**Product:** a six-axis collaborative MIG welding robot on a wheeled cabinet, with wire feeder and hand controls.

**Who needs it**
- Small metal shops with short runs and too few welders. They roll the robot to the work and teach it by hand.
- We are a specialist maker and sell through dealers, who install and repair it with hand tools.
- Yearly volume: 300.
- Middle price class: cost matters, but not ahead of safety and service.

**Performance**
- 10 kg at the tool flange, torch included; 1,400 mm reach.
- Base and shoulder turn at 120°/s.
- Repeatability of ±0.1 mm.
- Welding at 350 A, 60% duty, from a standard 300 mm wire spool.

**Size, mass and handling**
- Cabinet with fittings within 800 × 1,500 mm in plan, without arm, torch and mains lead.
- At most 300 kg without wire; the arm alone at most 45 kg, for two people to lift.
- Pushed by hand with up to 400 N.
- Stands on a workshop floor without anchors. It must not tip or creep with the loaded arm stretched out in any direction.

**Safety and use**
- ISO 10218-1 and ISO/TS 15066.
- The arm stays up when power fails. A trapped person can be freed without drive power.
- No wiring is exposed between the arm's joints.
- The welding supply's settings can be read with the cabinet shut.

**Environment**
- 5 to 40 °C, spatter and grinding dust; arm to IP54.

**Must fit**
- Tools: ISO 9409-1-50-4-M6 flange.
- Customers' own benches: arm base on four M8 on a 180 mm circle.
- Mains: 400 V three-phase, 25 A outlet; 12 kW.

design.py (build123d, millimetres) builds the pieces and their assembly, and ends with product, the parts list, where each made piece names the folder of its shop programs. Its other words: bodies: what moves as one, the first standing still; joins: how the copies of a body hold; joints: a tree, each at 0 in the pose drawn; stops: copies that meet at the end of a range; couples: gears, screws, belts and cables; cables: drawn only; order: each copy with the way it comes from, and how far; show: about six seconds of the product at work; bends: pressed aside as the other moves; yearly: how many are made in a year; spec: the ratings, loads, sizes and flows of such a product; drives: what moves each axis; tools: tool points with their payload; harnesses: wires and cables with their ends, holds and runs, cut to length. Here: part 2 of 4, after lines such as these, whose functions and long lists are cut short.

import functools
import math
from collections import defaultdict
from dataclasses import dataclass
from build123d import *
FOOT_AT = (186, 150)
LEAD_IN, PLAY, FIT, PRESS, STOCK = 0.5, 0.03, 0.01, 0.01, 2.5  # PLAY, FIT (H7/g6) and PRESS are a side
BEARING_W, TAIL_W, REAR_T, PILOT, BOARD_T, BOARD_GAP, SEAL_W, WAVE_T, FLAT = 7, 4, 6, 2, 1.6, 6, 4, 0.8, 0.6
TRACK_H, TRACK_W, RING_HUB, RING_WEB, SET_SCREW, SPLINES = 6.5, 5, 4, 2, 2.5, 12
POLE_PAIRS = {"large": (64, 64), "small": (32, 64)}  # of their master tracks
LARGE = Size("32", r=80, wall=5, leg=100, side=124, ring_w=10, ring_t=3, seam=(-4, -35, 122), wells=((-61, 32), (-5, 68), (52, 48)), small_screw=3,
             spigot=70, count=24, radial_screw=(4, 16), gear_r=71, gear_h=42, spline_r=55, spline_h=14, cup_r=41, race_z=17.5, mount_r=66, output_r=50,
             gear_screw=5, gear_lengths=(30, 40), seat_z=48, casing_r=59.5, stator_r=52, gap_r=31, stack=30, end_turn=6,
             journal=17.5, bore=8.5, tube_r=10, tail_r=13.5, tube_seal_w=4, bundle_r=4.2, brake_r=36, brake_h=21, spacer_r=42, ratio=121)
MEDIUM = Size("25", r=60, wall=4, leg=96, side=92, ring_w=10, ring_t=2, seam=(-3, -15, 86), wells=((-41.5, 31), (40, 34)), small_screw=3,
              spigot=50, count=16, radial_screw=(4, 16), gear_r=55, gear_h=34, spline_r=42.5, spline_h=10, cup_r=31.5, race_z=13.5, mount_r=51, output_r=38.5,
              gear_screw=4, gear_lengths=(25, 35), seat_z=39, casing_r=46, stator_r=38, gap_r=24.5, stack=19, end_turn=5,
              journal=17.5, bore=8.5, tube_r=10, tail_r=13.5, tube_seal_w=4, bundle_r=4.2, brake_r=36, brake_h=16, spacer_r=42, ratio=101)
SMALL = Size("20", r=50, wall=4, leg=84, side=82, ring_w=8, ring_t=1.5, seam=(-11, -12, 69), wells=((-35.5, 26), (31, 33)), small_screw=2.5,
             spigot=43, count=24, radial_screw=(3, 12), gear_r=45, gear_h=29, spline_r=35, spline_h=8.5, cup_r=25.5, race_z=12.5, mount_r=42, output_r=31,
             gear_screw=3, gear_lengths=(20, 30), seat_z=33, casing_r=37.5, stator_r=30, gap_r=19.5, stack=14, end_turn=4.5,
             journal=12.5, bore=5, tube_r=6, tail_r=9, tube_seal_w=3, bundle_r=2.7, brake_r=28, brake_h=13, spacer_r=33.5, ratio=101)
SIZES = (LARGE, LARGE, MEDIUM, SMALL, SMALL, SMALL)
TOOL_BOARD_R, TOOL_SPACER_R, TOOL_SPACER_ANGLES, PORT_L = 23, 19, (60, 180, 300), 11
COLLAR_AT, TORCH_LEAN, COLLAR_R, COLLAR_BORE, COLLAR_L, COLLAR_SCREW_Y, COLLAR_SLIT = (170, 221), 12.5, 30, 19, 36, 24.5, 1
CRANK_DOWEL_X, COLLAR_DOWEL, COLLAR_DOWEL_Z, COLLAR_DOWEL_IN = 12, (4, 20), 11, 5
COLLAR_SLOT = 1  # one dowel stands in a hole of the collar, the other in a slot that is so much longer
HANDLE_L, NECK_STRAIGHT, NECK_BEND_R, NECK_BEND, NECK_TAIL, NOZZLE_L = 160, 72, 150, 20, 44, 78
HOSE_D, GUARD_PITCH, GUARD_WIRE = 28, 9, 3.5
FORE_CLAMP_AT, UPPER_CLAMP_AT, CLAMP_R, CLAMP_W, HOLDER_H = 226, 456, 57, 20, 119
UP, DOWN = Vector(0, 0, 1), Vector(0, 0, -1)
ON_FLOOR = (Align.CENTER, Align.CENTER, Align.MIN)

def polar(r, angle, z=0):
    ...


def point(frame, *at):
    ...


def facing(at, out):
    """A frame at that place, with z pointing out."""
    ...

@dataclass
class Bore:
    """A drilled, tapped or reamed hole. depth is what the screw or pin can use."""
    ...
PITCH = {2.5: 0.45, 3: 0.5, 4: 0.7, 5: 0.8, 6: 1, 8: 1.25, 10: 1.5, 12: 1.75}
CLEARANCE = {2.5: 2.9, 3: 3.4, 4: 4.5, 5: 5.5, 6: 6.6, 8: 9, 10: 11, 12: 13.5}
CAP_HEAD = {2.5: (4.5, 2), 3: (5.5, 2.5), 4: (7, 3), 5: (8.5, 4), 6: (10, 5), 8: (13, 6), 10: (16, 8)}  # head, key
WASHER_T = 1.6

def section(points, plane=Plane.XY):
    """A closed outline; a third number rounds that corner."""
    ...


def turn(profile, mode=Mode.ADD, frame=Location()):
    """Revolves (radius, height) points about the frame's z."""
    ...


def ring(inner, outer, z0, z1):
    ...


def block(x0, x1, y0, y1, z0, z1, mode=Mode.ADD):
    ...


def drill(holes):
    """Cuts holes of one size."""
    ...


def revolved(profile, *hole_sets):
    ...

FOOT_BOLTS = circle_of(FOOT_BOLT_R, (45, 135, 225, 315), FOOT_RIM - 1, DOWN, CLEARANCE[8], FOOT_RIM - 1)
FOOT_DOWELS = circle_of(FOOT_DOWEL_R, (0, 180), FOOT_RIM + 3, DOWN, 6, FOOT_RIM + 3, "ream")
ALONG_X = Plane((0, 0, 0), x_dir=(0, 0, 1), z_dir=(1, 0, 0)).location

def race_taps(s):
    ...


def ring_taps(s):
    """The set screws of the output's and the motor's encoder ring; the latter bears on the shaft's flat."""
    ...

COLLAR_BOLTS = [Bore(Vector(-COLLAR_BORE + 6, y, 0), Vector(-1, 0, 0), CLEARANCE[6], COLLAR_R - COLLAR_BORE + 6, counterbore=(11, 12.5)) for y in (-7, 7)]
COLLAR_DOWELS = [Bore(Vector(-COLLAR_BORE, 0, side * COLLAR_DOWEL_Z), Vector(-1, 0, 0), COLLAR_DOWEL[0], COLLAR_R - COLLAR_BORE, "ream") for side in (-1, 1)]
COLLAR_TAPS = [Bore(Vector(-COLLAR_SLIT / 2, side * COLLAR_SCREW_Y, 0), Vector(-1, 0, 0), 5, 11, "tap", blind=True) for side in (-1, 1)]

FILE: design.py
COLLAR_SCREWS = [Bore(Vector(COLLAR_R - 4, side * COLLAR_SCREW_Y, 0), Vector(-1, 0, 0), CLEARANCE[5], COLLAR_R - 4, counterbore=(9, 16)) for side in (-1, 1)]


def collar_section(side):
    """Half of the collar: -1 on the bracket, 1 the cap."""
    back = COLLAR_R if side < 0 else COLLAR_R - 4
    corners = [(COLLAR_SLIT / 2, COLLAR_R), (back - 12, COLLAR_R, 6), (back, COLLAR_R - 13, 4)]
    with BuildSketch() as half:
        add(section([(side * p[0], *p[1:]) for p in corners] + [(side * p[0], -p[1], *p[2:]) for p in corners[::-1]]))
        Circle(COLLAR_BORE, mode=Mode.SUBTRACT)
    return half.sketch


def make_torch_collar():
    with BuildPart() as collar:
        extrude(collar_section(-1), COLLAR_L / 2, both=True)
        hole, slot = COLLAR_DOWELS
        for holes in (COLLAR_BOLTS, COLLAR_TAPS, [hole]):
            drill(holes)
        with BuildSketch(Plane((-COLLAR_R, 0, slot.at.Z), x_dir=UP, z_dir=-slot.along)):
            SlotCenterToCenter(COLLAR_SLOT, slot.d + 2 * FIT)
        extrude(amount=COLLAR_R, mode=Mode.SUBTRACT)
    return collar.part


def make_collar_cap():
    with BuildPart() as cap:
        extrude(collar_section(1), COLLAR_L / 2, both=True)
        drill(COLLAR_SCREWS)
    return cap.part


NECK_END = Pos(-NECK_BEND_R, 0, NECK_STRAIGHT) * Rot(Y=-NECK_BEND) * Pos(NECK_BEND_R, 0, 0)
NOZZLE = NECK_END * Pos(0, 0, NECK_TAIL)


def make_torch_handle():
    return revolved([(0, -28), (17, -28), (19.5, -32), (19.5, -40), (17.5, -43), (20, -110), (22, -122, 20), (19, -HANDLE_L, 2), (0, -HANDLE_L)])


def make_torch_sleeve():
    """The insulating seat of the torch, which keeps welding current out of the arm. The collar's two dowels stand in its keyway."""
    half, key = COLLAR_L / 2, COLLAR_DOWEL[0] / 2 + PLAY
    with BuildPart() as sleeve:
        turn([(0, -28), (21, -28), (21, -half), (COLLAR_BORE, -half), (COLLAR_BORE, half), (COLLAR_BORE - 2, half + 2), (0, half + 2)])
        block(-COLLAR_R, COLLAR_DOWEL[1] - COLLAR_DOWEL_IN - COLLAR_R + 0.5, -key, key, 2 - half, half - 2, Mode.SUBTRACT)
    return sleeve.part


def make_torch_neck():
    with BuildPart() as neck:
        turn(ring(0, 7.5, COLLAR_L / 2 + 2, NECK_STRAIGHT))
        revolve(neck.faces().sort_by(Axis.Z)[-1], Axis((-NECK_BEND_R, 0, NECK_STRAIGHT), (0, -1, 0)), NECK_BEND)
        turn([(0, 0), (7.5, 0), (7.5, 18), (12, 25, 4), (12, 38, 4), (9.5, NECK_TAIL), (6, NECK_TAIL), (6, NECK_TAIL + 34), (0, NECK_TAIL + 34)], frame=NECK_END)
    return neck.part


def make_gas_nozzle():
    return revolved([(6, 0), (10, 0), (10, NOZZLE_L - 22), (8.5, NOZZLE_L), (7, NOZZLE_L), (8.5, NOZZLE_L - 22), (8.5, 20), (6, 20)])


def make_contact_tip():
    return revolved([(0.6, 34), (4, 34), (4, NOZZLE_L - 10), (2, NOZZLE_L - 2), (0.6, NOZZLE_L - 2)])


CLAMP_EAR, CLAMP_GAP, CLAMP_NUT = CLAMP_R + 11, 4, 12
CLAMP_TAPS = [Bore(Vector(-CLAMP_GAP, side * CLAMP_EAR, 0), Vector(-1, 0, 0), 6, 7, "tap") for side in (-1, 1)]
CLAMP_BOLTS = [Bore(Vector(CLAMP_GAP + 2, side * CLAMP_EAR, 0), Vector(-1, 0, 0), CLEARANCE[6], 2) for side in (-1, 1)]
CLAMP_BOSS = [Bore(Vector(CLAMP_R + 2 + CLAMP_NUT, 0, 0), Vector(-1, 0, 0), 8, CLAMP_NUT - 0.5, "tap")]


def make_clamp_band(side):
    """Half of a pipe clamp: 1 with the boss nut, -1 with the tapped ears."""
    with BuildPart() as band:
        with BuildSketch():
            Circle(CLAMP_R + 2)
            Rectangle(2 * CLAMP_GAP + 4, 2 * CLAMP_EAR + 18)
            Circle(CLAMP_R, mode=Mode.SUBTRACT)
            with Locations((side * (CLAMP_GAP - 100), 0)):
                Rectangle(200, 200, mode=Mode.SUBTRACT)
        extrude(amount=CLAMP_W / 2, both=True)
        for h in CLAMP_BOSS if side > 0 else CLAMP_TAPS:
            with BuildSketch(Plane(h.at, z_dir=h.along)):
                RegularPolygon(h.d * 0.8, 6, major_radius=False)
            extrude(amount=h.depth + (1.5 if side > 0 else 0))
        for holes in (CLAMP_BOSS, CLAMP_BOLTS) if side > 0 else (CLAMP_TAPS,):
            drill(holes)
    return band.part


def make_clamp_liner():
    half, r = CLAMP_W / 2, CLAMP_R
    with BuildPart() as liner:
        turn([(r - 3.5, -half - 3), (r + 3, -half - 3, 1), (r + 3, -half), (r, -half), (r, half), (r + 3, half), (r + 3, half + 3, 1), (r - 3.5, half + 3)])
        block(-100, CLAMP_GAP + 2, -100, 100, -20, 20, Mode.SUBTRACT)
    return liner.part


def make_hose_holder():
    """A yoke on an M8 bolt, with a ring that a thumb screw closes round the hose."""
    foot = CLAMP_BOSS[0].at.X
    with BuildPart() as holder:
        extrude(section([(foot, -32, 4), (HOLDER_H + 8, -32, 2), (HOLDER_H + 8, -24), (foot + 9, -24, 4), (foot + 9, 24, 4), (HOLDER_H + 8, 24), (HOLDER_H + 8, 32, 2), (foot, 32, 4)]), 8, both=True)
        turn([(HOSE_D / 2 + 1, -12, 4), (26, -12, 3), (26, 12, 3), (HOSE_D / 2 + 1, 12, 4)], frame=Pos(HOLDER_H, 0, 0))
        turn([(0, 23), (4, 23), (4, 27), (8, 27, 1), (8, 34, 2), (0, 34)], frame=facing((HOLDER_H, 0, 0), polar(1, -35)))
        for angle in (-18, 18):  # heads of the screws that join the ring's halves
            turn([(0, 0), (2.8, 0), (2.4, 2, 1), (0, 2.4)], frame=Pos(HOLDER_H, 0, 11.5) * Pos(polar(21, angle)))
        turn(ring(0, 4, foot - 1, foot + 10), Mode.SUBTRACT, ALONG_X)
    return holder.part


def guard_frame(along, radius):
    """A place on a guard's middle line, which bends toward +x."""
    return Pos(radius, 0, 0) * Rot(Y=math.degrees(along / radius)) * Pos(-radius, 0, 0)


def make_hose_guard(length, radius):
    """A coil that keeps the hose from kinking; its first turn is moulded into a ferrule."""
    r = HOSE_D / 2 + GUARD_WIRE
    with BuildPart() as guard:
        with BuildLine():
            path = Spline(*[point(guard_frame(4 + k * GUARD_PITCH / 8, radius), polar(r, 45 * k)) for k in range(8 * length // GUARD_PITCH + 1)])
        with BuildSketch(Plane(path @ 0, z_dir=path % 0)):
            Circle(GUARD_WIRE / 2)
        sweep(is_frenet=True)
        turn(ring(HOSE_D / 2 + 0.5, r + 3, 0, 8))
    return guard.part


# ================================================================ Standard parts

def key_socket(across, top, depth):
    with BuildSketch(Plane.XY.offset(top)) as key:
        RegularPolygon(across / 2, 6, major_radius=False)
    extrude(key.sketch, -depth, mode=Mode.SUBTRACT)


def make_screw(standard, d, length):
    head, key = CAP_HEAD[d]
    top, crown = {"ISO4762": (d, [(d / 2, 0), (head / 2, 0), (head / 2, 0.9 * d), (0.45 * head, d)]),
                  "ISO10642": (0, [(d / 2, -0.62 * d), (1.12 * d, 0)]),
                  "ISO7380": (0.55 * d, [(d / 2, 0), (0.88 * d, 0), (0.88 * d, 0.1 * d), (0.7 * d, 0.35 * d), (0.4 * d, 0.55 * d)])}[standard]
    with BuildPart() as screw:
        turn([(0, -length), (0.4 * d, -length), (d / 2, 0.1 * d - length), *crown, (0, top)])
        key_socket(key if standard == "ISO4762" else 0.64 * d, top, 0.4 * d)
    return screw.part


def make_set_screw(length):
    r = SET_SCREW / 2
    with BuildPart() as screw:
        turn([(0, -length), (r - 0.3, -length), (r, 0.3 - length), (r, 0), (0, 0)])
        key_socket(1.3, 0, 0.4 * length)
    return screw.part


def make_washer():
    return revolved(ring(4.2, 8, 0, WASHER_T))


def hexagon(across, z0, z1):
    with BuildSketch(Plane.XY.offset(z0)) as flats:
        RegularPolygon(across / 2, 6, major_radius=False)
    extrude(flats.sketch, z1 - z0)


def make_nut(d, across, height):
    with BuildPart() as nut:
        hexagon(across, 0, height)
        corner, c = 0.58 * across, 0.05 * across
        turn([(d / 2, 0), (across / 2 - 0.1, 0), (corner, c), (corner, height - c), (across / 2 - 0.1, height), (d / 2, height)], Mode.INTERSECT)
    return nut.part


TERMINAL_D, TERMINAL_L, TERMINAL_WASHER_T = 10, 18, 2.5  # the welding circuit's studs
PALM_R, PALM_T, BARREL_R, BARREL = 12, 4, 9.5, (22, 45)  # a tubular lug for 95 mm2


def terminal_stud(face, boss):
    """A stud on a boss of that height; the frame lies in the face that takes the lug."""
    r = TERMINAL_D / 2
    turn([(0, -boss), (PALM_R, -boss), (PALM_R, 0), (r, 0), (r, TERMINAL_L - 1), (r - 1, TERMINAL_L), (0, TERMINAL_L)], frame=face)


LUG_BARREL = Plane.YZ.location * Pos(0, BARREL_R)


def make_cable_lug():
    """Its palm lies on z = 0, and the lead leaves along x."""
    start, end = BARREL
    with BuildPart() as lug:
        turn(ring(0, BARREL_R, PALM_R, end), frame=LUG_BARREL)
        extrude(section([(PALM_R, PALM_T), (start, 2 * BARREL_R), (PALM_R, 2 * BARREL_R)], Plane.XZ), PALM_R, both=True, mode=Mode.SUBTRACT)
        extrude(opening(-PALM_R, start - 4, -PALM_R, PALM_R, r=6), PALM_T)
        drill([Bore(Vector(), UP, TERMINAL_D + 0.5, PALM_T)])
    return lug.part


def make_lug_sleeve():
    start, end = BARREL
    return revolved([(BARREL_R - 0.2, start + 1), (17, start + 1, 3), (17, end, 3), (BARREL_R - 0.2, end)])


def make_terminal_washer():
    """DIN 6796, pressed flat. It keeps the lug tight as that warms and cools."""
    return revolved(ring(5.25, 11.5, 0, TERMINAL_WASHER_T))


CLINCH_HOLE = 8.75


def make_clinch_nut():
    return revolved([(3, -0.9), (CLINCH_HOLE / 2, -0.9), (CLINCH_HOLE / 2, 0), (5.5, 0), (5.5, 4), (3, 4)])


LOCK_WASHER_T = 0.7


def make_lock_washer():
    """DIN 6798 A, pressed flat. Its teeth bite through the powder coat."""
    with BuildPart() as washer:
        turn(ring(3.2, 5.5, 0, LOCK_WASHER_T))
        with PolarLocations(5.5, 12):
            Box(2, 0.6, 4 * LOCK_WASHER_T, mode=Mode.SUBTRACT)
    return washer.part


def make_floor_stud():
    return revolved([(0, 0), (3, 0), (3, 15.4), (2.4, 16), (0, 16)])


def make_pin(d, length, *hole_sets):
    return revolved([(0, 0), (0.4 * d, 0), (d / 2, 0.1 * d), (d / 2, length - 0.1 * d), (0.4 * d, length), (0, length)], *hole_sets)


PULL_THREAD = [Bore(Vector(), UP, 2.5, 5, "tap", blind=True)]


# ================================================================ Cabinet

WIDTH, LENGTH, BOTTOM, DECK, TOP, SLOPE_FOOT, SLOPE_TOP = 720, 1240, 105, 560, 750, 290, 455
SHEET, BEND_R, FLOOR_T, PLATE_T, GAP = 2, 2, 3, 10, 1.5
EDGE_BREAK = 0.3  # the sheets' cut edges are brushed round by so much before bending, welding and powder; they are drawn square
HALF = WIDTH / 2
INNER = HALF - SHEET
SLOPE_ANGLE = math.degrees(math.atan2(TOP - DECK, SLOPE_TOP - SLOPE_FOOT))
SLOPE_L = math.hypot(TOP - DECK, SLOPE_TOP - SLOPE_FOOT)
SLOPE = Plane((0, SLOPE_FOOT, DECK), x_dir=(1, 0, 0), z_dir=(0, DECK - TOP, SLOPE_TOP - SLOPE_FOOT))
TUBE, BEAM_H, TUBE_T, BED_T = 40, 60, 2, 12  # the frame
SILL = BOTTOM + FLOOR_T
BED = DECK - PLATE_T - BED_T
FRAME_Y = (SHEET + TUBE / 2, 307, LENGTH - SHEET - TUBE / 2)
ROOF_Y, MIDDLE_RAIL_X = 515, -95
PANEL_Z = (118, 514)
FRONT_OPENING, SMALL_OPENING, LARGE_OPENING = (18, 322), (38, 291), (323, 1202)
LARGE_CORNERS = ((LARGE_OPENING[0], 530), (480, 702))
PANEL_SCREW_X, PANEL_SCREW_Z = (35, 309), 21  # the latter above a beam's underside
SLOT_W, SLOT_L, SLOT_PITCH, SLOT_ROWS = 8, 48, 19.7, 66
FRONT_VENT, SMALL_VENT, LARGE_VENT = (170, 306, 11, 3), (163, 286, 11, 3), (780, 338, 39, 4)  # middle, columns, rows
LATCH = (34, 46)
SMALL_LATCHES, LARGE_LATCHES = ((93, 480), (243, 480)), ((630, 668), (1140, 668))
DOOR, WINDOW, LOCK_AT = (-334, -26, 35, 222), (-279, -82, 67, 188), (-304, 128)  # on the slope
HINGE_X, HINGE_DOWN, HINGE_S = DOOR[1] - GAP - 6, 5, (72, 185)
LID, PULLS, PULL = (-85, 326, 528, 1012), ((276, 770), (-45, 632)), (56, 110)
PLATE_X, PLATE_CHAMFER = (1, INNER - 0.5), 4
PLATE_SCREWS = [(x, y) for x in (23, 342) for y in (20, 268)]
BED_X = -22
GAS_PORTS, BLANKS, PENDANT_PORT, GRIP_PORT = ((38, 198), (85, 198)), ((163, 126), (264, 126)), (92, 30), (150, 75)  # on the slope
ARM_PORT = (256, 76)  # on the slope
LEAD_PORT, CONTROL_PORT, GAS_RISER = (-152, 1068), (-194, 1072), (-232, 1072)  # in the roof
MAINS_PORT, SWITCH_AT, GAS_INLET, WORK_PORT = (250, 205), (60, 400), (-280, 400), (-285, 220)  # in the back
HOOK_AT, HOOK_REACH, HOOK_T, HOOK_SCREWS = (-90, 400), 70, 4, (45, 70)  # for the work lead, on the back
EARTH_STUD, FEEDER_FEET = (60, 1182), ((60, 250), (-10, 388))
UNION_D, LOCK_D, LOCK_FLATS, SWITCH_BOX = 12, 16, 14, (84, 120, 80)
GLANDS = {25: (15, 30), 20: (6, 24), 16: (8, 20)}  # thread: cable, across flats
FAN_AT, FAN_HOLES, FAN_R = ((-150, 560), (150, 560)), 105, 56
PUSH_L, PUSH_H, PUSH_TUBE, PUSH_Y = 530, 50, 20, 1120  # the handle on the roof
CASTOR_AT = [(x, y) for x in (-315, 315) for y in (45, LENGTH - 45)]
CASTOR_R, CASTOR_TRAIL = 37.5, 24
PAD, CASTOR_PLATE_T, CASTOR_HOLES = (80, 70), 3, [(x, y) for x in (-30, 30) for y in (-25, 25)]
WELDER_AT, WELDER = (-165, 700), (280, 620, 490)
CONTROLLER_AT, CONTROLLER = (166, 740), (180, 450, 400)  # 100 mm of air on each side


def feet_of(size):
    return [(i * (size[0] / 2 - 30), j * (size[1] / 2 - 40)) for i in (-1, 1) for j in (-1, 1)]


def opening(u0, u1, v0, v1, inset=0, r=2):
    return section([(u0 + inset, v0 + inset, r), (u1 - inset, v0 + inset, r), (u1 - inset, v1 - inset, r), (u0 + inset, v1 - inset, r)])


def around(at, size):
    return at[0] - size[0] / 2, at[0] + size[0] / 2, at[1] - size[1] / 2, at[1] + size[1] / 2


def punch(places, d):
    with Locations(*places):
        Circle(d / 2, mode=Mode.SUBTRACT)


def vents(u, v, columns, rows):
    """Staggered slots; every other column ends in a round hole."""
    slots, dots = [], []
    for column in range(columns):
        x, count = u + (column - (columns - 1) / 2) * SLOT_PITCH, rows + column % 2
        slots += [(x, v + (k - (count - 1) / 2) * SLOT_ROWS) for k in range(count)]
        dots += [(x, v + end * (rows * SLOT_ROWS / 2 + 16)) for end in (-1, 1) if count == rows]
    with Locations(*slots):
        SlotOverall(SLOT_L, SLOT_W, rotation=90, mode=Mode.SUBTRACT)
    punch(dots, SLOT_W + 1)


def large_opening(inset=0):
    (y0, z0), (y1, z1) = LARGE_CORNERS
    back, low = LARGE_OPENING[1] - inset, PANEL_Z[0] + inset
    return section([(y0 + inset, low, 2), (back, low, 2), (back, z1 - inset, 2), (y1 + 0.4 * inset, z1 - inset, 4), (y0 + inset, z0 - 0.4 * inset, 4)])


def plate(blank, thickness=SHEET):
    with BuildPart() as piece:
        extrude(blank, thickness, dir=UP)
    return piece.part


def side_wall_blank():
    with BuildSketch() as blank:
        add(section([(0, BOTTOM), (LENGTH, BOTTOM), (LENGTH, TOP), (SLOPE_TOP, TOP, BEND_R + SHEET), (SLOPE_FOOT, DECK, 1), (0, DECK, BEND_R + SHEET)]))
        add([opening(*SMALL_OPENING, *PANEL_Z), large_opening()], mode=Mode.SUBTRACT)
    return blank.sketch


def make_side_wall():
    return plate(side_wall_blank())


def front_openings():
    a, b = FRONT_OPENING
    return [opening(a, b, *PANEL_Z), opening(-b, -a, *PANEL_Z)]


def make_front_skin():
    """The front, bent over into the left half of the deck; the arm plate takes the right half."""
    with BuildPart() as skin:
        bent = [(0, BOTTOM), (SHEET, BOTTOM), (SHEET, DECK - SHEET, BEND_R), (SLOPE_FOOT, DECK - SHEET), (SLOPE_FOOT, DECK), (0, DECK, BEND_R + SHEET)]
        extrude(section(bent, Plane.YZ), -INNER)
        block(0, INNER, 0, SHEET, BOTTOM, DECK - PLATE_T - 0.5)
        extrude([Plane.XZ * cut.face() for cut in front_openings()], -SHEET, mode=Mode.SUBTRACT)
    return skin.part


def slope_cuts():
    with BuildSketch() as cuts:
        add(opening(*DOOR))
        for places, d in ((GAS_PORTS + BLANKS, UNION_D + 0.3), ((PENDANT_PORT, GRIP_PORT), 20.4), ((ARM_PORT,), 30)):
            with Locations(*places):
                Circle(d / 2)
    return cuts.sketch


def roof_cuts():
    with BuildSketch() as cuts:
        add(opening(*LID))
        for places, d in (([LEAD_PORT], 25.4), ([CONTROL_PORT], 16.4), ([GAS_RISER], UNION_D + 0.3), (FEEDER_NUTS, CLINCH_HOLE)):
            with Locations(*places):
                Circle(d / 2)
    return cuts.sketch


def make_top_skin():
    under = SLOPE.from_local_coords((0, 0, -SHEET))
    knee = SLOPE_TOP + SHEET * math.tan(math.radians(SLOPE_ANGLE / 2))
    with BuildPart() as skin:
        bent = [(SLOPE_FOOT, DECK), (under.Y, under.Z), (knee, TOP - SHEET, BEND_R), (LENGTH, TOP - SHEET), (LENGTH, TOP), (SLOPE_TOP, TOP, BEND_R + SHEET)]
        extrude(section(bent, Plane.YZ), INNER, both=True)
        extrude(SLOPE * slope_cuts(), -SHEET, mode=Mode.SUBTRACT)
        extrude(Pos(0, 0, TOP) * roof_cuts(), -SHEET, mode=Mode.SUBTRACT)
    return skin.part


FAN_CORNERS = [(i * FAN_HOLES / 2, j * FAN_HOLES / 2) for i in (-1, 1) for j in (-1, 1)]
SWITCH_CORNERS = [(i * 18, j * 18) for i in (-1, 1) for j in (-1, 1)]


def back_skin_blank():
    with BuildSketch() as blank:
        add(section(ring(-INNER, INNER, BOTTOM, TOP - SHEET)))
        punch([MAINS_PORT, WORK_PORT], 25.4)
        punch([(HOOK_AT[0], HOOK_AT[1] + z) for z in HOOK_SCREWS], CLINCH_HOLE)
        punch([GAS_INLET, SWITCH_AT], UNION_D + 0.3)
        punch([(SWITCH_AT[0] + i, SWITCH_AT[1] + j) for i, j in SWITCH_CORNERS], CLEARANCE[4])
        for x, z in FAN_AT:
            punch([(x + i, z + j) for i, j in FAN_CORNERS], CLEARANCE[4])
            for step in range(-48, 49, 12):
                with Locations((x + step, z)):
                    SlotOverall(2 * round(math.sqrt(FAN_R ** 2 - step ** 2)), SLOT_W, rotation=90, mode=Mode.SUBTRACT)
    return blank.sketch


def make_back_skin():
    return plate(back_skin_blank())


UNIT_BOLTS = [(at[0] + x, at[1] + y) for at, size in ((WELDER_AT, WELDER), (CONTROLLER_AT, CONTROLLER)) for x, y in feet_of(size)]


def floor_blank():
    with BuildSketch() as blank:
        add(section(ring(-INNER, INNER, SHEET, LENGTH - SHEET)))
        punch(UNIT_BOLTS, CLEARANCE[8])
        punch([EARTH_STUD], 6)
    return blank.sketch


def make_floor():
    return plate(floor_blank(), FLOOR_T)


PANEL_SCREWS = [(x, z + PANEL_SCREW_Z) for x in PANEL_SCREW_X for z in (SILL, BED - BEAM_H)]


def front_panel_blank():
    with BuildSketch() as blank:
        add(opening(*FRONT_OPENING, *PANEL_Z, GAP))
        vents(*FRONT_VENT)
        punch(PANEL_SCREWS, 7)
    return blank.sketch


def make_front_panel():
    return plate(front_panel_blank())


def side_panel_blank(large):
    with BuildSketch() as blank:
        add(large_opening(GAP) if large else opening(*SMALL_OPENING, *PANEL_Z, GAP))
        vents(*(LARGE_VENT if large else SMALL_VENT))
        add([opening(*around(at, LATCH)) for at in (LARGE_LATCHES if large else SMALL_LATCHES)], mode=Mode.SUBTRACT)
    return blank.sketch


def make_small_side_panel():
    return plate(side_panel_blank(False))


def make_large_side_panel():
    return plate(side_panel_blank(True))


TAB, RIB_L, RIB_Z = (60, 26), 810, (166, 512)


def tab_blank():
    return opening(*around((0, 0), TAB), r=3)


def make_tab():
    """Welded behind a side panel it stands on the floor, inside the wall; on wall or frame it is that panel's stop; under the top skin it carries door or lid."""
    return plate(tab_blank())


def lock_section(play=0):
    with BuildSketch() as double_d:
        Circle(LOCK_D / 2 + play)
        Rectangle(2 * LOCK_D, LOCK_FLATS + 2 * play, mode=Mode.INTERSECT)
    return double_d.sketch


def door_blank():
    with BuildSketch() as blank:
        add(opening(*DOOR, GAP))
        add(opening(*WINDOW, r=10), mode=Mode.SUBTRACT)
        add(Pos(LOCK_AT) * lock_section(0.15), mode=Mode.SUBTRACT)
    return blank.sketch


def make_door():
    return plate(door_blank())


PANE_T = 3


def pane_blank():
    return opening(*WINDOW, -10, 12)


def make_window_pane():
    return plate(pane_blank(), PANE_T)


def lid_blank():
    with BuildSketch() as blank:
        add(opening(*LID, GAP))
        add([opening(*around(at, PULL)) for at in PULLS], mode=Mode.SUBTRACT)
    return blank.sketch


def make_lid():
    return plate(lid_blank())


def on_plate(places, d, thickness, kind):
    return [Bore(Vector(x, y, thickness), DOWN, d, thickness, kind) for x, y in places]


def under_foot(holes):
    return [(FOOT_AT[0] + h.at.X, FOOT_AT[1] + h.at.Y) for h in holes]

ARM_PLATE_HOLES = (on_plate(under_foot(FOOT_BOLTS), 8, PLATE_T, "tap"), on_plate(under_foot(FOOT_DOWELS), 6 - 3 * PRESS, PLATE_T, "ream"), on_plate([(334, 143), (242, 42)], 4, PLATE_T, "tap"))
BED_TAPS = on_plate(PLATE_SCREWS, 10, BED_T, "tap")
PAD_TAPS = on_plate(CASTOR_HOLES, 8, PLATE_T, "tap")


def arm_plate_blank():
    with BuildSketch() as blank:
        add(opening(*PLATE_X, 0, SLOPE_FOOT - 0.5))
        punch(PLATE_SCREWS, CLEARANCE[10])
    return blank.sketch


def bed_blank():
    with BuildSketch() as blank:
        add(opening(BED_X, INNER, SHEET, FRAME_Y[1] + 10))
        punch(under_foot(FOOT_BOLTS), 12)
    return blank.sketch


def pad_blank():
    return opening(*around((0, 0), PAD), r=6)


def drilled_plate(blank, *hole_sets):
    with BuildPart() as piece:
        extrude(blank, hole_sets[0][0].depth, dir=UP)
        for holes in hole_sets:
            drill(holes)
    return piece.part


def make_arm_plate():
    with BuildPart() as deck:
        add(drilled_plate(arm_plate_blank(), *ARM_PLATE_HOLES))
        extrude(section([(0, PLATE_T - PLATE_CHAMFER), (PLATE_CHAMFER, PLATE_T), (0, PLATE_T)], Plane.YZ), HALF, mode=Mode.SUBTRACT)
    return deck.part


def make_bed_plate():
    return drilled_plate(bed_blank(), BED_TAPS)


def make_castor_pad():
    return drilled_plate(pad_blank(), PAD_TAPS)


BEAM_HOLES = [Bore(Vector(INNER + side * x, -TUBE / 2, PANEL_SCREW_Z - BEAM_H / 2), Vector(0, 1, 0), 9, TUBE_T, countersink=10) for x in PANEL_SCREW_X for side in (-1, 1)]
FRAME = {"Front beam": (2 * INNER, BEAM_H), "Cross beam": (2 * INNER, BEAM_H), "Short post": (BED - SILL - 2 * BEAM_H, TUBE), "Long post": (TOP - SHEET - SILL - 2 * BEAM_H, TUBE),
         "Short sill": (FRAME_Y[1] - FRAME_Y[0] - TUBE, TUBE), "Long sill": (FRAME_Y[2] - FRAME_Y[1] - TUBE, TUBE), "Roof rail": (FRAME_Y[2] - ROOF_Y - TUBE, TUBE),
         "Middle rail": (PUSH_Y - ROOF_Y - TUBE, TUBE), "Roof tie": (2 * (INNER - TUBE), TUBE)}  # length, height


def box_tube(width, height, length):
    with BuildSketch(Plane.YZ) as hollow:
        RectangleRounded(width, height, 2 * TUBE_T)
        RectangleRounded(width - 2 * TUBE_T, height - 2 * TUBE_T, TUBE_T, mode=Mode.SUBTRACT)
    extrude(hollow.sketch, length)


def make_frame_tube(name):
    length, height = FRAME[name]
    with BuildPart() as tube:
        box_tube(TUBE, height, length)
        if name == "Front beam":
            drill(BEAM_HOLES)
    return tube.part


def make_panel_rib():
    with BuildPart() as rib:
        box_tube(PUSH_TUBE, PUSH_TUBE, RIB_L)
    return rib.part


def mitre(x, way_in):
    """Cuts an end at 45 degrees; the long side is +y."""
    split(bisect_by=Plane((x + way_in * PUSH_TUBE / 2, 0, 0), z_dir=(way_in, 1, 0)))


def make_handle_bar():
    with BuildPart() as bar:
        box_tube(PUSH_TUBE, PUSH_TUBE, PUSH_L)
        mitre(0, 1)
        mitre(PUSH_L, -1)
    return bar.part


def make_handle_post():
    with BuildPart() as post:
        box_tube(PUSH_TUBE, PUSH_TUBE, PUSH_H)
        mitre(PUSH_H, -1)
    return post.part


# ---- Bought fittings of the cabinet; z = 0 is the sheet's outer face

def make_rivet_nut():
    return revolved([(3, 0), (5, 0), (4.5, -0.5), (4.5, -TUBE_T), (4.9, -TUBE_T - 0.2), (4.9, -4), (4.5, -5), (4.5, -13), (3, -13)])


def make_panel_latch():
    """It goes in from outside, bolt first, and is swung home until its barbs catch. The sprung bolt is bevelled, so the panel slams shut."""
    (w, h), top = LATCH, LATCH[1] / 2 - 0.15
    with BuildPart() as latch:
        extrude(opening(*around((0, 0), LATCH), -1), 1)
        extrude(opening(*around((0, 0), LATCH), 0.15), -14)
        extrude(section([(-top, -SHEET), (3 - top, -14), (-h, -14), (-h, -SHEET)], Plane.YZ), w, both=True, mode=Mode.SUBTRACT)
        extrude(section([(w / 2 + 0.5, -SHEET), (w / 2 - 1, -7), (1 - w / 2, -7), (-w / 2 - 0.5, -SHEET)], Plane.XZ.offset(6)), 10)
        extrude(section([(top, -3.5), (top + 5, -3.5), (top + 6, -SHEET), (top + 16, -SHEET), (top + 10, -8), (top, -8)], Plane.YZ), 11, both=True)
        extrude(Pos(0, 0, 1) * opening(*around((0, -3), (w - 4, h - 18)), r=3), -11, mode=Mode.SUBTRACT)
    return latch.part


def make_flush_pull():
    with BuildPart() as pull:
        extrude(opening(*around((0, 0), PULL), -6), 1.5)
        extrude(opening(*around((0, 0), PULL), 0.15), -16)
        extrude(Pos(0, 0, -SHEET) * opening(*around((0, 0), (PULL[0] + 1, 60))), -3)
        extrude(Pos(0, 0, 1.5) * opening(*around((0, 0), PULL), 6, 5), -15.5, mode=Mode.SUBTRACT)
    return pull.part


def make_hinge_leaf(fixed):
    """A concealed pin hinge along y; the fixed leaf is cranked to clear the door's heel."""
    face = HINGE_DOWN - SHEET
    with BuildPart() as leaf:
        if fixed:
            extrude(section([(-2, 1), (-9, -12, 2), (13, -12, 3), (13, face - 2), (26, face - 2), (26, face), (10, face), (10, -9, 1), (-3, -9, 0.5), (1.8, -1)], Plane.XZ), 5, both=True)
            Cylinder(2.6, 10, rotation=(90, 0, 0))
            Cylinder(1.5, 30, rotation=(90, 0, 0))
        else:
            block(-20, 0, -15, 15, face - 2, face)
            Cylinder(2.9, 30, rotation=(90, 0, 0))
            block(-4, 4, -5.1, 5.1, -4, 4, Mode.SUBTRACT)
            Cylinder(1.55, 30, rotation=(90, 0, 0), mode=Mode.SUBTRACT)
    return leaf.part


def make_lock_body():
    with BuildPart() as body:
        turn([(0, 0), (11, 0), (9, 4), (0, 4)])
        extrude(lock_section(), -12)
        turn(ring(0, 6, -12, 4), Mode.SUBTRACT)
    return body.part


def make_lock_cam():
    reach = DOOR[0] - LOCK_AT[0] - 8
    with BuildPart() as cam:
        turn([(0, -14), (5.9, -14), (5.9, 5), (0, 5)])
        extrude(section([(8, -14), (8, -12.1), (-13, -12.1), (-22, -SHEET), (reach, -SHEET), (reach, -SHEET - 2), (-23, -SHEET - 2), (-14, -14)], Plane.XZ), 5, both=True)
        block(-0.8, 0.8, -4, 4, -3, 5, Mode.SUBTRACT)
    return cam.part


GAS_PORT_L, GAS_BORE_R = 20, 1.8


def barb(root, tip):
    """A hose tail for the 5 mm bore of the 8 x 5 hose."""
    crest = tip + math.copysign(5, root - tip)
    return [(2.7, root), (2.7, crest), (3.1, crest), (2.3, tip), (GAS_BORE_R, tip)]


def make_gas_port():
    with BuildPart() as union:
        hexagon(15, 0, 4)
        turn(ring(0, UNION_D / 2 - 1, 0, 4), Mode.SUBTRACT)
        turn([*barb(8, GAS_PORT_L)[::-1], (UNION_D / 2, 8), (UNION_D / 2, -9), *barb(-9, -GAS_PORT_L)])
    return union.part


def make_blanking_plug():
    return revolved([(0, 3), (6, 3, 2), (8, 0), (6, 0), (6, -SHEET), (6.6, -SHEET), (5.5, -7), (0, -7)])


TIE_MOUNT_H = 5


def make_cable_gland(thread):
    cable, across = GLANDS[thread]
    with BuildPart() as gland:
        turn([(0, -9), (thread / 2, -9), (thread / 2, 27, 3), (0, 27)])
        hexagon(across, 0, 5)
        hexagon(across, 10, 21)
        turn(ring(0, cable / 2, -9, 27), Mode.SUBTRACT)
    return gland.part


def make_lead_hook():
    """y is up; the lead lies on y = 0."""
    t, reach, top = HOOK_T, HOOK_REACH, HOOK_SCREWS[1] + 12
    with BuildPart() as hook:
        extrude(section([(top, 0), (-t, 0, 2 * t), (-t, reach + t, 2 * t), (35, reach + t, 1.5), (35, reach, 1.5), (0, reach, t), (0, t, t), (top, t)], Plane.YZ), 20, both=True)
        drill([Bore(Vector(0, y, 0), UP, CLEARANCE[6], t) for y in HOOK_SCREWS])
    return hook.part


SWITCH_TAPS = [Bore(Vector(x, y, -SHEET), DOWN, 4, 10, "tap") for x, y in SWITCH_CORNERS]


def make_main_switch():
    with BuildPart() as box:
        extrude(Pos(0, 0, -SHEET) * opening(*around((0, 0), SWITCH_BOX), r=6), -SWITCH_BOX[2])
        turn([(0, 0), (4.05, 0), (4.05, -20), (5.05, -20), (5.05, -24.1), (0, -24.1)], Mode.SUBTRACT)
        drill(SWITCH_TAPS)
    return box.part


def make_switch_knob():
    with BuildPart() as knob:
        turn([(0, -24), (5, -24), (5, -20.1), (4, -20.1), (4, 1), (20, 1), (20, 8, 2), (0, 8)])
        extrude(Pos(0, 0, 8) * opening(-19, 19, -5, 5, r=4), 16)
    return knob.part


def make_tie_mount():
    """The cable runs along x."""
    with BuildPart() as mount:
        block(-4, 4, -9, 9, 0, 1.5)
        block(-4, 4, -3, 3, 0, TIE_MOUNT_H)
        block(-2.5, 2.5, -3, 3, 1.5, TIE_MOUNT_H - 1.5, Mode.SUBTRACT)
    return mount.part


def make_grommet(hole, bore, nose):
    r = hole / 2
    return revolved([(bore / 2, nose), (bore / 2 + 2, nose), (r + 3, 2), (r + 3, 0), (r, 0), (r, -SHEET), (r + 0.7, -SHEET), (r - 1, -6), (bore / 2, -6)])


CASTOR_H = BOTTOM - PLATE_T


def make_castor_fork():
    axle = CASTOR_R - CASTOR_H
    with BuildPart() as fork:
        turn(ring(0, 24, -14, 0))
        extrude(opening(*around((0, 0), PAD), 1.5, 6), -CASTOR_PLATE_T)
        drill([Bore(Vector(x, y, 0), DOWN, CLEARANCE[8], CASTOR_PLATE_T) for x, y in CASTOR_HOLES])
        extrude(section([(-22, -14), (24, -14), (CASTOR_TRAIL + 12, axle - 9, 6), (CASTOR_TRAIL - 8, axle - 9, 6)], Plane.YZ), 20, both=True)
        block(-17, 17, -40, 60, -17, -90, Mode.SUBTRACT)
        block(-12, 12, 20, 70, -17, -14)  # the pedal brakes the wheel, and its nose enters the toothed ring of the swivel
        block(-1.5, 1.5, 22, 30, -14, -8)
        with Locations((0, 0, -10)), PolarLocations(24.5, 24, 7.5):
            Box(3, 3, 3)
        with Locations((0, CASTOR_TRAIL, axle)):
            Cylinder(5, 46, rotation=(0, 90, 0))
    return fork.part


def make_castor_wheel():
    return revolved([(5.05, -16.8), (11, -16.8), (13, -9), (26, -9), (28, -15), (CASTOR_R, -15, 6), (CASTOR_R, 15, 6), (28, 15), (26, 9), (13, 9), (11, 16.8), (5.05, 16.8)])


def unit_taps(size):
    return [Bore(Vector(x, y, 0), UP, 8, 16, "tap") for x, y in feet_of(size)]


WELDER_TERMINALS = [Plane((x, WELDER[1] / 2 + 16, z), x_dir=lead, z_dir=(-1, 0, 0)).location for x, z, lead in ((10, 300, UP), (-90, 110, (0, 1, 0)))]  # plus and minus


def make_welding_supply():
    """Its slanted control panel lies under the window, its two terminal bars stand out of the back."""
    w, l, h = WELDER
    with BuildPart() as welder:
        extrude(section([(-l / 2, 0), (l / 2, 0), (l / 2, h, 10), (100 - l / 2, h, 10), (-l / 2, h - 100, 10)], Plane.YZ), w / 2, both=True)
        with Locations(Plane((0, 50 - l / 2, h - 50), x_dir=(1, 0, 0), z_dir=(0, -1, 1))):
            with Locations((-60, -25), (60, -25)):
                Cylinder(14, 14, align=ON_FLOOR)
            with Locations((-60, 25), (60, 25)):
                Box(70, 30, 3, mode=Mode.SUBTRACT)
        for face in WELDER_TERMINALS:
            x, y, z = face.position
            block(x - 3, x + 8, l / 2, y + 15, z - 15, z + 15)
            with Locations(face):  # a channel keeps the lug from turning with its nut
                Box(2 * PALM_R + 7, 2 * PALM_R + 0.2, PALM_T, align=ON_FLOOR, mode=Mode.SUBTRACT)
            terminal_stud(face, 2)
        drill(unit_taps(WELDER))
    return welder.part


def make_controller():
    with BuildPart() as box:
        extrude(opening(*around((0, 0), CONTROLLER), r=6), CONTROLLER[2])
        drill(unit_taps(CONTROLLER))
    return box.part


FAN_TAPS = [Bore(Vector(x, y, 0), UP, 4, 12, "tap") for x, y in FAN_CORNERS]


def make_fan():
    with BuildPart() as fan:
        extrude(opening(-60, 60, -60, 60, r=6), 25)
        turn(ring(22, FAN_R, 0, 25), Mode.SUBTRACT)
        with Locations((0, 0, 12.5)), PolarLocations(39, 7):
            Box(38, 24, 1.5, rotation=(40, 0, 0))
        drill(FAN_TAPS)
    return fan.part


# ================================================================ Wire feeder, a bought unit; y = 0 is its front

FEEDER_AT = (-201, 592)
FEEDER_NUTS = [(FEEDER_AT[0] + x, FEEDER_AT[1] + y) for x, y in FEEDER_FEET]
FEEDER_HALF, FEEDER_TUBE, FEEDER_KNEE, FEEDER_RAKE, FEEDER_SLOPE, FEEDER_SKID, FEEDER_POST = 96, 11, 196, 31, 345, 450, 268
FEEDER_FACE = Pos(0, 0, FEEDER_KNEE) * Rot(X=FEEDER_RAKE)
FEEDER_PANEL = Pos(-42, -4, 178) * Rot(X=37)
FEEDER_OUT, FEEDER_GAS, FEEDER_SOCKET, SPOOL_AT = (48, 118), (-53, 82), (-12, 83), (345, 212)
FEEDER_WINDOWS, FEEDER_SHOE = ((-80, 15, 14, 290), (50, 82, 14, 230)), (222, 428)
FEEDER_BASE, INSULATOR_T, BUSH_D, BUSH_COLLAR = (14, 18), 3, 9, 2
FEEDER_BOLTS = [(FEEDER_OUT[0] - 15, y) for y in (45, 125)]
FEEDER_DRIVE_TAPS = [Bore(Vector(*at, FEEDER_BASE[1] + INSULATOR_T), UP, 6, 18, "tap", blind=True) for at in FEEDER_BOLTS]
FEEDER_GAS_HOLE = Bore(Vector(FEEDER_GAS[0], -5, FEEDER_GAS[1]), Vector(0, 1, 0), 10.5, 4)
VALVE_L, VALVE_TAP = 46, [Bore(Vector(), Vector(0, 1, 0), 10, 11, "tap", fine=1)]


def make_feeder_frame():
    x, r = FEEDER_HALF, FEEDER_TUBE
    top = point(FEEDER_FACE, 0, FEEDER_SLOPE, 0)
    side = [(FEEDER_SKID, r), (0, r), (0, FEEDER_KNEE), (top.Y, top.Z)]
    post_top = FEEDER_KNEE + FEEDER_POST * math.tan(math.radians(FEEDER_RAKE))
    with BuildPart() as frame:
        with BuildLine() as hoop:
            FilletPolyline(*[(-x, y, z) for y, z in side], *[(x, y, z) for y, z in side[::-1]], radius=28)
        with BuildSketch(Plane((-x, FEEDER_SKID, r), z_dir=(0, -1, 0))):
            Circle(r)
        sweep(path=hoop.line)
        turn(ring(0, r - 1, r, post_top), frame=Pos(-x, FEEDER_POST))
        extrude(section([(FEEDER_POST, post_top), (FEEDER_POST, post_top - 62), (FEEDER_POST - 30, post_top - 48), (FEEDER_POST - 80, post_top - 48)], Plane.YZ.offset(-x + 2)), 3)  # gusset
        extrude(section([(4 - x, 16), (x - 4, 16), (x - 4, 62), (22, 62, 5), (22, 176, 6), (4 - x, 176)], Plane.XZ.offset(1)), 4)  # front plate
        fillet(frame.edges().filter_by(Axis.X).sort_by_distance((-40, -5, 176))[0], 3)
        extrude(Pos(0, 0, FEEDER_BASE[0]) * (opening(4 - x, x - 4, -2, 400) - [opening(*window, r=8) for window in FEEDER_WINDOWS]), FEEDER_BASE[1] - FEEDER_BASE[0])
        for hand in (-1, 1):  # skids on the tubes
            extrude(section([(hand * (x + 3), 1), (hand * (x + 16), 1, 2), (hand * (x + 16), 24, 14), (hand * (x - 4), 24), (hand * (x - 4), 15)], Plane.XZ.offset(-30)), -395)
        extrude(section([(-x - 3, 1), (-x - 18, 1, 2), (-x - 18, 26, 16), (6 - x, 26, 2), (6 - x, 15)], Plane.XZ.offset(-FEEDER_SHOE[0])), FEEDER_SHOE[0] - FEEDER_SHOE[1])  # the post's shoe laps the skid
        extrude(Pos(0, 0, 15) * opening(5 - x, 28 - x, FEEDER_POST + 30, FEEDER_POST + 100, r=4), 230)  # spool post and its cup
        cup = (-x - 10, 20 - x, FEEDER_POST + 97, FEEDER_POST + 140)
        extrude(Pos(0, 0, 200) * opening(*cup, r=12), 46)
        extrude(Pos(0, 0, 203) * opening(*cup, 3.5, 8.5), 43, mode=Mode.SUBTRACT)
        with Locations(FEEDER_FACE):
            block(3 - x, x - 3, 150, 205, 3, 6)  # cross plate
            block(3 - x, x - 3, 150, 153, -20, 4)
        extrude(FEEDER_PANEL * section([(-2.5, -2), (8, -2), (8, -30), (70, -30), (70, -32), (6, -32), (6, -4), (-2.5, -4)], Plane.YZ), 36, both=True)  # seat of the control box
        with Locations(*FEEDER_FEET):
            Cylinder(11, 15, align=ON_FLOOR)
        drill([Bore(Vector(x, y, 0), UP, CLEARANCE[6], 18) for x, y in FEEDER_FEET])
        drill([FEEDER_GAS_HOLE])
        drill([Bore(Vector(*at, FEEDER_BASE[1]), DOWN, BUSH_D, 4) for at in FEEDER_BOLTS])
    return frame.part


def pan_heads(places):
    """The small screws of a bought unit."""
    with BuildPart() as head:
        turn([(0, 0), (2.4, 0), (2.4, 1.8, 1.2), (0, 1.8)])
        with Locations((0, 0, 1.8)), PolarLocations(0, 2, angular_range=180):
            Box(2.6, 0.6, 1.6, mode=Mode.SUBTRACT)
    with Locations(*places):
        add(head.part)


def make_feeder_panel():
    with BuildPart() as box:
        extrude(opening(-42, 42, 2, 138, r=10), 10)
        fillet(box.edges().group_by(Axis.Z)[-1], 3)
        extrude(opening(-40, 40, 8, 136, r=8), -30)
        pan_heads([(-16, 8, 10), (16, 132, 10)])
    return box.part


def make_inching_button():
    return revolved([(0, 0), (7, 0), (7, 2), (5.5, 2), (5.5, 7, 1.5), (0, 7)])


def make_feeder_knob():
    with BuildPart() as knob:
        turn([(0, 0), (27, 0), (27, 0.8), (17, 0.8), (17, 4), (14, 5), (13, 18, 2), (0, 18)])
        with Locations((0, 0, 0.8)), PolarLocations(23, 11, -45, 297):
            Box(5, 0.8, 0.8, mode=Mode.SUBTRACT)
    return knob.part


def make_feeder_socket():
    with BuildPart() as socket:
        turn([(0, 0), (19, 0), (19, 2), (13, 2), (13, 12), (10.5, 12), (10.5, 6), (0, 6)])
        pan_heads([polar(16, angle, 2) for angle in (30, 150, 270)])
        with Locations((0, 0, 6)), PolarLocations(6, 6):
            Cylinder(1.2, 8, mode=Mode.SUBTRACT)
    return socket.part


def make_feeder_gas_nipple():
    with BuildPart() as nipple:
        hexagon(17, 0, 9)
        turn(ring(0, 4, 0, 9), Mode.SUBTRACT)
        turn([(GAS_BORE_R, -14), (5, -14), (5, 9), *barb(9, GAS_PORT_L)])
    return nipple.part


def make_gas_valve():
    """The nipple draws it against the front plate. Its inlet points back, its coil up."""
    with BuildPart() as valve:
        block(-11, 11, 0, 30, -11, 11)
        block(-11, 11, 2, 28, 11, 42)
        turn([(GAS_BORE_R, 30), *barb(30, VALVE_L)], frame=facing((0, 0, 0), (0, 1, 0)))
        drill(VALVE_TAP)
    return valve.part


def make_feeder_drive():
    """The cast plate with feed roll, pressure arm and its roll."""
    (x, z), foot = FEEDER_OUT, FEEDER_BASE[1] + INSULATOR_T
    with BuildPart() as drive:
        extrude(section([(30, foot), (140, foot), (140, z + 24, 10), (30, z + 24, 10)], Plane.YZ.offset(x - 22)), 14)
        block(x - 10, x + 16, 30, 52, z - 17, z + 17)
        block(x - 10, x + 22, 62, 130, z + 12, z + 26)
        for height, r in ((z - 18, 17.5), (z + 11, 11)):
            turn(ring(0, r, -10, 8), frame=facing((x, 98, height), (1, 0, 0)))
        drill(FEEDER_DRIVE_TAPS)
    return drive.part


def insulator_blank():
    (x, first), (_, last) = FEEDER_BOLTS
    with BuildSketch() as blank:
        add(opening(x - 12, x + 12, first - 20, last + 20))
        punch(FEEDER_BOLTS, CLEARANCE[6])
    return blank.sketch


def make_feeder_insulator():
    """With a bush round each screw, it keeps the welding current out of the earthed frame."""
    return plate(insulator_blank(), INSULATOR_T)


def make_insulating_bush():
    r, length = BUSH_D / 2 - 0.1, FEEDER_BASE[1] - FEEDER_BASE[0] - 0.1
    return revolved([(3.1, -BUSH_COLLAR), (9, -BUSH_COLLAR), (9, 0), (r, 0), (r, length), (3.1, length)])


def make_feeder_motor():
    x, z = FEEDER_OUT
    with BuildPart() as motor:
        turn([(0, 0), (40, 0), (40, 42, 8), (0, 42)], frame=facing((x - 22, 98, z - 18), (-1, 0, 0)))
        turn([(0, 0), (32, 0, 4), (32, 150, 8), (0, 150)], frame=facing((x - 60, 90, 54), (0, 1, 0)))
    return motor.part


def make_feeder_lever():
    return revolved([(0, 0), (8, 0), (9, 22), (11.5, 26), (11.5, 52, 4), (0, 52)])


def make_spool_hub():
    return revolved([(0, 0), (40, 0), (40, 5), (25, 5), (25, 105, 4), (0, 105)])


OUTLET_TAP = [Bore(Vector(15, 0, 24), Vector(-1, 0, 0), 6, 8, "tap")]
OUTLET_DROP = 26
OUTLET_TERMINAL = facing((-OUTLET_DROP, 0, 15), (-1, 0, 0))


def make_feeder_outlet():
    """The welding lead goes on the stud under it, so the current reaches the torch through brass alone."""
    with BuildPart() as outlet:
        turn([(0, 0), (15, 0), (15, 31), (12, 33), (12, 36), (0, 36)])
        terminal_stud(OUTLET_TERMINAL, OUTLET_DROP)
        turn(ring(0, 8.05, 12, 36), Mode.SUBTRACT)
        drill(OUTLET_TAP)
    return outlet.part


PLUG_L = 104


def make_torch_plug():
    with BuildPart() as plug:
        turn([(0, -22), (8, -22), (8, 0), (20, 0, 5), (21, 70, 30), (18, PLUG_L), (0, PLUG_L)])
        extrude(section([(10, 48), (30, 58, 5), (32, 96, 4), (10, 98)], Plane.XZ), 10, both=True)  # the gas inlet
        extrude(Plane.XZ.offset(-10) * opening(21.5, 28, 66, 92), 1, mode=Mode.SUBTRACT)
    return plug.part


# ================================================================ What lies on the decks

PENDANT_AT, PENDANT_H, PENDANT_L, PENDANT_SEAM = (-283, 12), 30, 224, (9, 9.6)
STOP_AT, STICK_AT = (-21, 197), (9, 155)


PENDANT_WAIST = ((0, 10), (26, 3), (45, 7), (50, 30), (40, 78), (39, 122), (52, 164), (46, 202), (26, PENDANT_L - 2), (0, PENDANT_L))
PENDANT_TOP = ((0, 17), (20, 17), (33, 21), (37, 38), (34, 78), (34, 122), (40, 164), (39, 202), (24, 217), (0, 219))
PENDANT_KNOTS = [0, 1, 2, 3, 5, 7, 9, 10.5, 11.5, 12.5, 13.5, 14.5, 16, 18, 20, 22, 23, 24, 25]  # alike in all sections of a loft


def pendant_section(z, inward):
    """Between the outline at the seam (0) and that of the top face (1)."""
    half = [Vector(a) + (Vector(b) - Vector(a)) * inward for a, b in zip(PENDANT_WAIST, PENDANT_TOP)]
    with BuildSketch(Plane.XY.offset(z)) as outline:
        with BuildLine():
            add(Edge.make_spline([*half, *[Vector(-p.X, p.Y) for p in half[-2:0:-1]]], periodic=True, parameters=PENDANT_KNOTS))
        make_face()
    return outline.sketch


def make_pendant_case():
    """Two shells that flare toward their seam."""
    low, high = PENDANT_SEAM
    with BuildPart() as case:
        loft([pendant_section(z, inward) for z, inward in ((0, 0.5), (4, 0.12), (low, 0))])
        extrude(pendant_section(low, 0.08), high - low)
        loft([pendant_section(z, inward) for z, inward in ((high, 0), (16, 0.08), (24, 0.45), (PENDANT_H, 1))])
        extrude(section([(-4, 183, 2), (30, 183, 2), (24, 206, 4), (-4, 206, 2)], Plane.XY.offset(PENDANT_H)), -0.6, mode=Mode.SUBTRACT)  # window of the status lamps
    return case.part


def make_pendant_keypad():
    with BuildPart() as pad:
        extrude(section([(-31, 22, 12), (31, 22, 12), (28, 122, 3), (-28, 122, 3)]), 0.8)
        with Locations((0, 76, 0.8)), GridLocations(13, 12, 4, 7):
            Box(11, 9.5, 1.2)
    return pad.part


def make_joystick():
    with BuildPart() as stick:
        turn([(0, 0), (25, 0), (25, 6, 2), (20, 7), (20, 13, 2), (14, 14), (14, 20, 2), (6, 23), (6, 32), (13, 35, 2), (15, 58, 6), (0, 60)])
        with Locations((0, 0, 39)), PolarLocations(15.2, 12, 15):
            Cylinder(1.8, 22, align=ON_FLOOR, mode=Mode.SUBTRACT)
    return stick.part


def make_stop_collar():
    return revolved([(0, 0), (14.5, 0), (14.5, 6, 2), (10, 12), (0, 12)])


def make_stop_button():
    return revolved([(0, 12), (8, 12), (8, 16), (15, 16), (15, 30, 4), (9, 30), (8, 29), (0, 29)])


GRIP_AT, GRIP_ANGLE, GRIP_H, GRIP_BOOT_L = (-52, 272), -50, 42, 58
GRIP_TAIL = facing((151, -39, GRIP_H / 2), (22, -26, 0))
GRIP_RUBBER, GRIP_SKIN = (25, 112, -35, 6, 6, GRIP_H + 1), 1.5  # from and to in x, y and z; thickness


def grip_shape(inset=0):
    with BuildPart() as grip:
        with BuildSketch(Plane.XY.offset(inset)):
            add(section([(0, -17, 11), (100, -21, 14), (160, -76, 12), (186, -54, 12), (140, 21, 24), (0, 17, 11)]))
            if inset:
                offset(amount=-inset)
        extrude(amount=GRIP_H - 2 * inset)
        fillet(grip.edges().group_by(Axis.Z)[0] + grip.edges().group_by(Axis.Z)[-1], 10 - inset)
        split(bisect_by=Plane(GRIP_TAIL), keep=Keep.BOTTOM)
    return grip.part


def grip_recess():
    """The room of the rubber skin."""
    with BuildPart() as recess:
        block(*GRIP_RUBBER)
        add(grip_shape(GRIP_SKIN), mode=Mode.SUBTRACT)
    return recess.part


def make_teach_grip():
    with BuildPart() as grip:
        add(grip_shape())
        add(grip_recess(), mode=Mode.SUBTRACT)
    return grip.part


def make_grip_button():
    return revolved([(0, 0), (8, 0), (8, 3), (14, 3), (14, 12, 3), (0, 12)])


def make_grip_pad():
    """The rubber round the handle, with the enabling bar under the fingers."""
    with BuildPart() as pad:
        add(grip_shape())
        extrude(section([(30, -16), (90, -16), (90, -24, 2), (30, -21.5, 2)], Plane.XY.offset(11)), GRIP_H - 22)
        add(grip_recess(), mode=Mode.INTERSECT)
    return pad.part


def make_grip_boot():
    with BuildPart() as boot:
        turn([(0, 0), (18, 0), (16, 44, 5), (5, GRIP_BOOT_L), (0, GRIP_BOOT_L)])
        for z in (16, 24, 32):
            turn(ring(15, 19, z, z + 2), Mode.SUBTRACT)
    return boot.part


CLAMP_LEVER = Pos(136, 0, 68) * Rot(Y=-14)  # the end of the upper handle
CLAMP_TERMINAL = CLAMP_LEVER * Pos(-14, 0, 2)


def make_work_clamp():
    with BuildPart() as clamp:
        extrude(section([(0, 0), (150, 0), (150, 10), (62, 14, 8), (62, 30, 8), (140, 58), (136, 68, 2), (40, 44, 20), (0, 22), (24, 14, 2), (0, 10)], Plane.XZ), 13, both=True)
        terminal_stud(CLAMP_TERMINAL, 4)
    return clamp.part


# ================================================================ Pieces

BLUE_GREY, WHITE, ALU, BLACK = "#5a6078 paint", "#eeeeea paint", "aluminium", "black plastic"
PIECES = {}


def made(name, material, finish, folder=None):
    PIECES[name] = {"folder": folder or name.lower().replace(" ", "_"), "material": material, "finish": finish}


def bought(name, what, finish, material, grams, *threads):
    PIECES[name] = {"bought": what, "finish": finish, "material": material, "grams": grams, **({"threads": list(threads)} if threads else {})}


def tapped(holes):
    return [{"male": False, "d": h.d, "pitch": h.pitch, "from": h.at, "to": h.at + h.along * h.depth} for h in holes]


def stud(d, start, end, pitch=None):
    return {"male": True, "d": d, "pitch": pitch or PITCH[d], "from": start, "to": end}


def terminals(*faces):
    return [stud(TERMINAL_D, face.position, point(face, 0, 0, TERMINAL_L)) for face in faces]


def family(s):
    """The two larger joints share bearings, seals, encoders and clip."""
    return "small" if s is SMALL else "large"


# Catalogue figures: watts and N m of the motor, N m of the brake; grams of stator, rotor, brake, disc, hub and the gear's five parts
RATINGS = {LARGE: (1000, 3.9, 4, (1090, 410, 380, 20, 45), (450, 640, 960, 330, 520)), MEDIUM: (480, 1.8, 2, (380, 100, 270, 20, 35), (190, 260, 460, 170, 190)),
           SMALL: (200, 0.62, 0.7, (190, 55, 140, 10, 20), (115, 160, 240, 110, 110))}
DRIVE_BOARDS = {LARGE: "Drive board large", MEDIUM: "Drive board elbow", SMALL: "Drive board small"}
GEAR_PARTS = ("Circular spline", "Roller inner ring", "Roller outer ring", "Flexspline", "Wave generator")

for s, (watts, torque, holding, grams, gear_grams) in RATINGS.items():
    for part, material, finish in (("Housing", "aluminium A356", BLUE_GREY), ("Cap", "PC-ABS V0", BLUE_GREY), ("Cap gasket", "rubber NBR", "black rubber"), ("Seam ring", "silicone", "#a9bde6 plastic"),
                                   ("Motor casing", "aluminium 6061-T6", ALU), ("Rear flange", "aluminium 6061-T6", ALU), ("Output flange", "aluminium 7075-T6", ALU),
                                   ("Motor shaft", "alloy steel 42CrMo4", "blackened steel"), ("Output tube", "alloy steel 42CrMo4", "blackened steel"), ("Glide ring", "acetal (POM)", BLACK)):
        made(f"{part} {s.name}", material, finish)
    motor = f"frameless servo motor {2 * s.stator_r} mm, 48 V {watts} W, {torque} Nm"
    brake = f"spring-applied holding brake {holding} Nm, coil 48 V 8 W"
    bought(f"Stator {s.name}", motor, "copper", "steel", grams[0])
    bought(f"Rotor {s.name}", motor, "nickel", "steel", grams[1])
    bought(f"Brake {s.name}", brake, "zinc steel", "steel", grams[2])
    bought(f"Brake disc {s.name}", brake, "blackened steel", "steel", grams[3])
    bought(f"Brake hub {s.name}", brake, "blackened steel", "steel", grams[4])
    made(DRIVE_BOARDS[s], "FR4", "green")
    for part, mass in zip(GEAR_PARTS, gear_grams):
        bought(f"{part} {s.name}", f"strain wave reducer SHG-{s.name}-{s.ratio - 1} with crossed roller bearing", "steel", "hardened steel", mass, *tapped(race_taps(s) if "inner" in part else []))
    bought(f"O-ring {s.name}", f"ORING {2 * s.gear_r + 2}x2", "black rubber", "rubber NBR", 1)  # 40 Shore A: it is the glide ring's spring
for s in (LARGE, SMALL):
    size, d = family(s), round(2 * s.journal)
    made(f"Encoder board {size}", "FR4", "green")
    made(f"Cable clip {size}", "PA12", "white plastic")
    for part, mass in (("inner", 9), ("outer", 16)):
        bought(f"Tail bearing {part} ring {size}", "ball bearing " + ("6701-2RS C3, 12 x 18 x 4" if s is SMALL else "6704-2RS C3, 20 x 27 x 4"), "steel", "bearing steel", round(mass * s.tube_r / 45))
        bought(f"Bearing {part} ring {size}", "BEARING 6805" if s is SMALL else "ball bearing 6807-2RS, 35 x 47 x 7", "steel", "bearing steel", mass)
    bought(f"Wave washer {size}", f"wave spring washer for a {d + 12} mm bearing, 2 mm free", "blackened steel", "spring steel", 1)
    bought(f"Shaft seal {size}", f"radial shaft seal {d} x {d + 7} x 4", "black rubber", "rubber FKM", 3)
    bought(f"Tube seal {size}", f"radial shaft seal {2 * s.tube_r + 1:g} x {2 * s.tube_seal_r:g} x {s.tube_seal_w}", "black rubber", "rubber FKM", 2)
    bought(f"Motor encoder ring {size}", f"magnetic nonius encoder ring on a set-screw hub, {POLE_PAIRS[size][1]} pole pairs, bore {2 * s.hub_r:g}", "dark grey plastic", "steel", 2 * d, *tapped(ring_taps(s)[1]))
    bought(f"Output encoder ring {size}", f"magnetic nonius encoder ring on a set-screw hub, {POLE_PAIRS[size][0]} pole pairs, 19 bit, bore {2 * s.tube_r:g}", "dark grey plastic", "steel", 10 if s is SMALL else 35, *tapped(ring_taps(s)[0]))
made("Heat bridge", "aluminium 6061-T6", ALU)
bought("Thermal pad", "insulating gap pad 29 x 22 x 1, 5 W/mK, self-adhesive", "grey plastic", "silicone", 2)
bought("End bush", "flared cable end bush for tube of 10 mm bore", "white plastic", "PA6", 0.5)
SPACERS = sorted({BOARD_GAP, *(round(s.reader_z - s.brake_z) for s in SIZES)})
for length in SPACERS:
    bought(f"Spacer {length}", f"hexagon spacer M2.5 x {length}, male and female", "brass", "brass", round(0.15 * length), stud(2.5, (0, 0, 0), (0, 0, -5.5)), *tapped([Bore(UP * length, DOWN, 2.5, 5)]))

for name in ("Foot", "Upper arm", "Forearm"):  # these and the housings come from the foundry treated to T6
    made(name, "aluminium A356", BLUE_GREY)
made("Forearm cap", "PC-ABS V0", "#c4c6c6 paint", "cap_25")
for name in ("Tool end", "Tool adapter", "Torch bracket", "Torch collar", "Collar cap"):
    made(name, "aluminium 6061-T6", ALU)
made("Tool board", "FR4", "green")
bought("Tool socket", "M8 panel socket, 8 poles, with leads", "nickel", "brass", 9, stud(12, (0, 0, 0), (0, 0, -PORT_L), 1))
bought("Guide button", "push button 12 mm, IP65, 24 V 0.1 A, with leads", BLACK, "brass", 8, stud(12, (0, 0, 0), (0, 0, -PORT_L), 1))
TORCH = "air-cooled MIG machine torch 350 A with its hose pack"
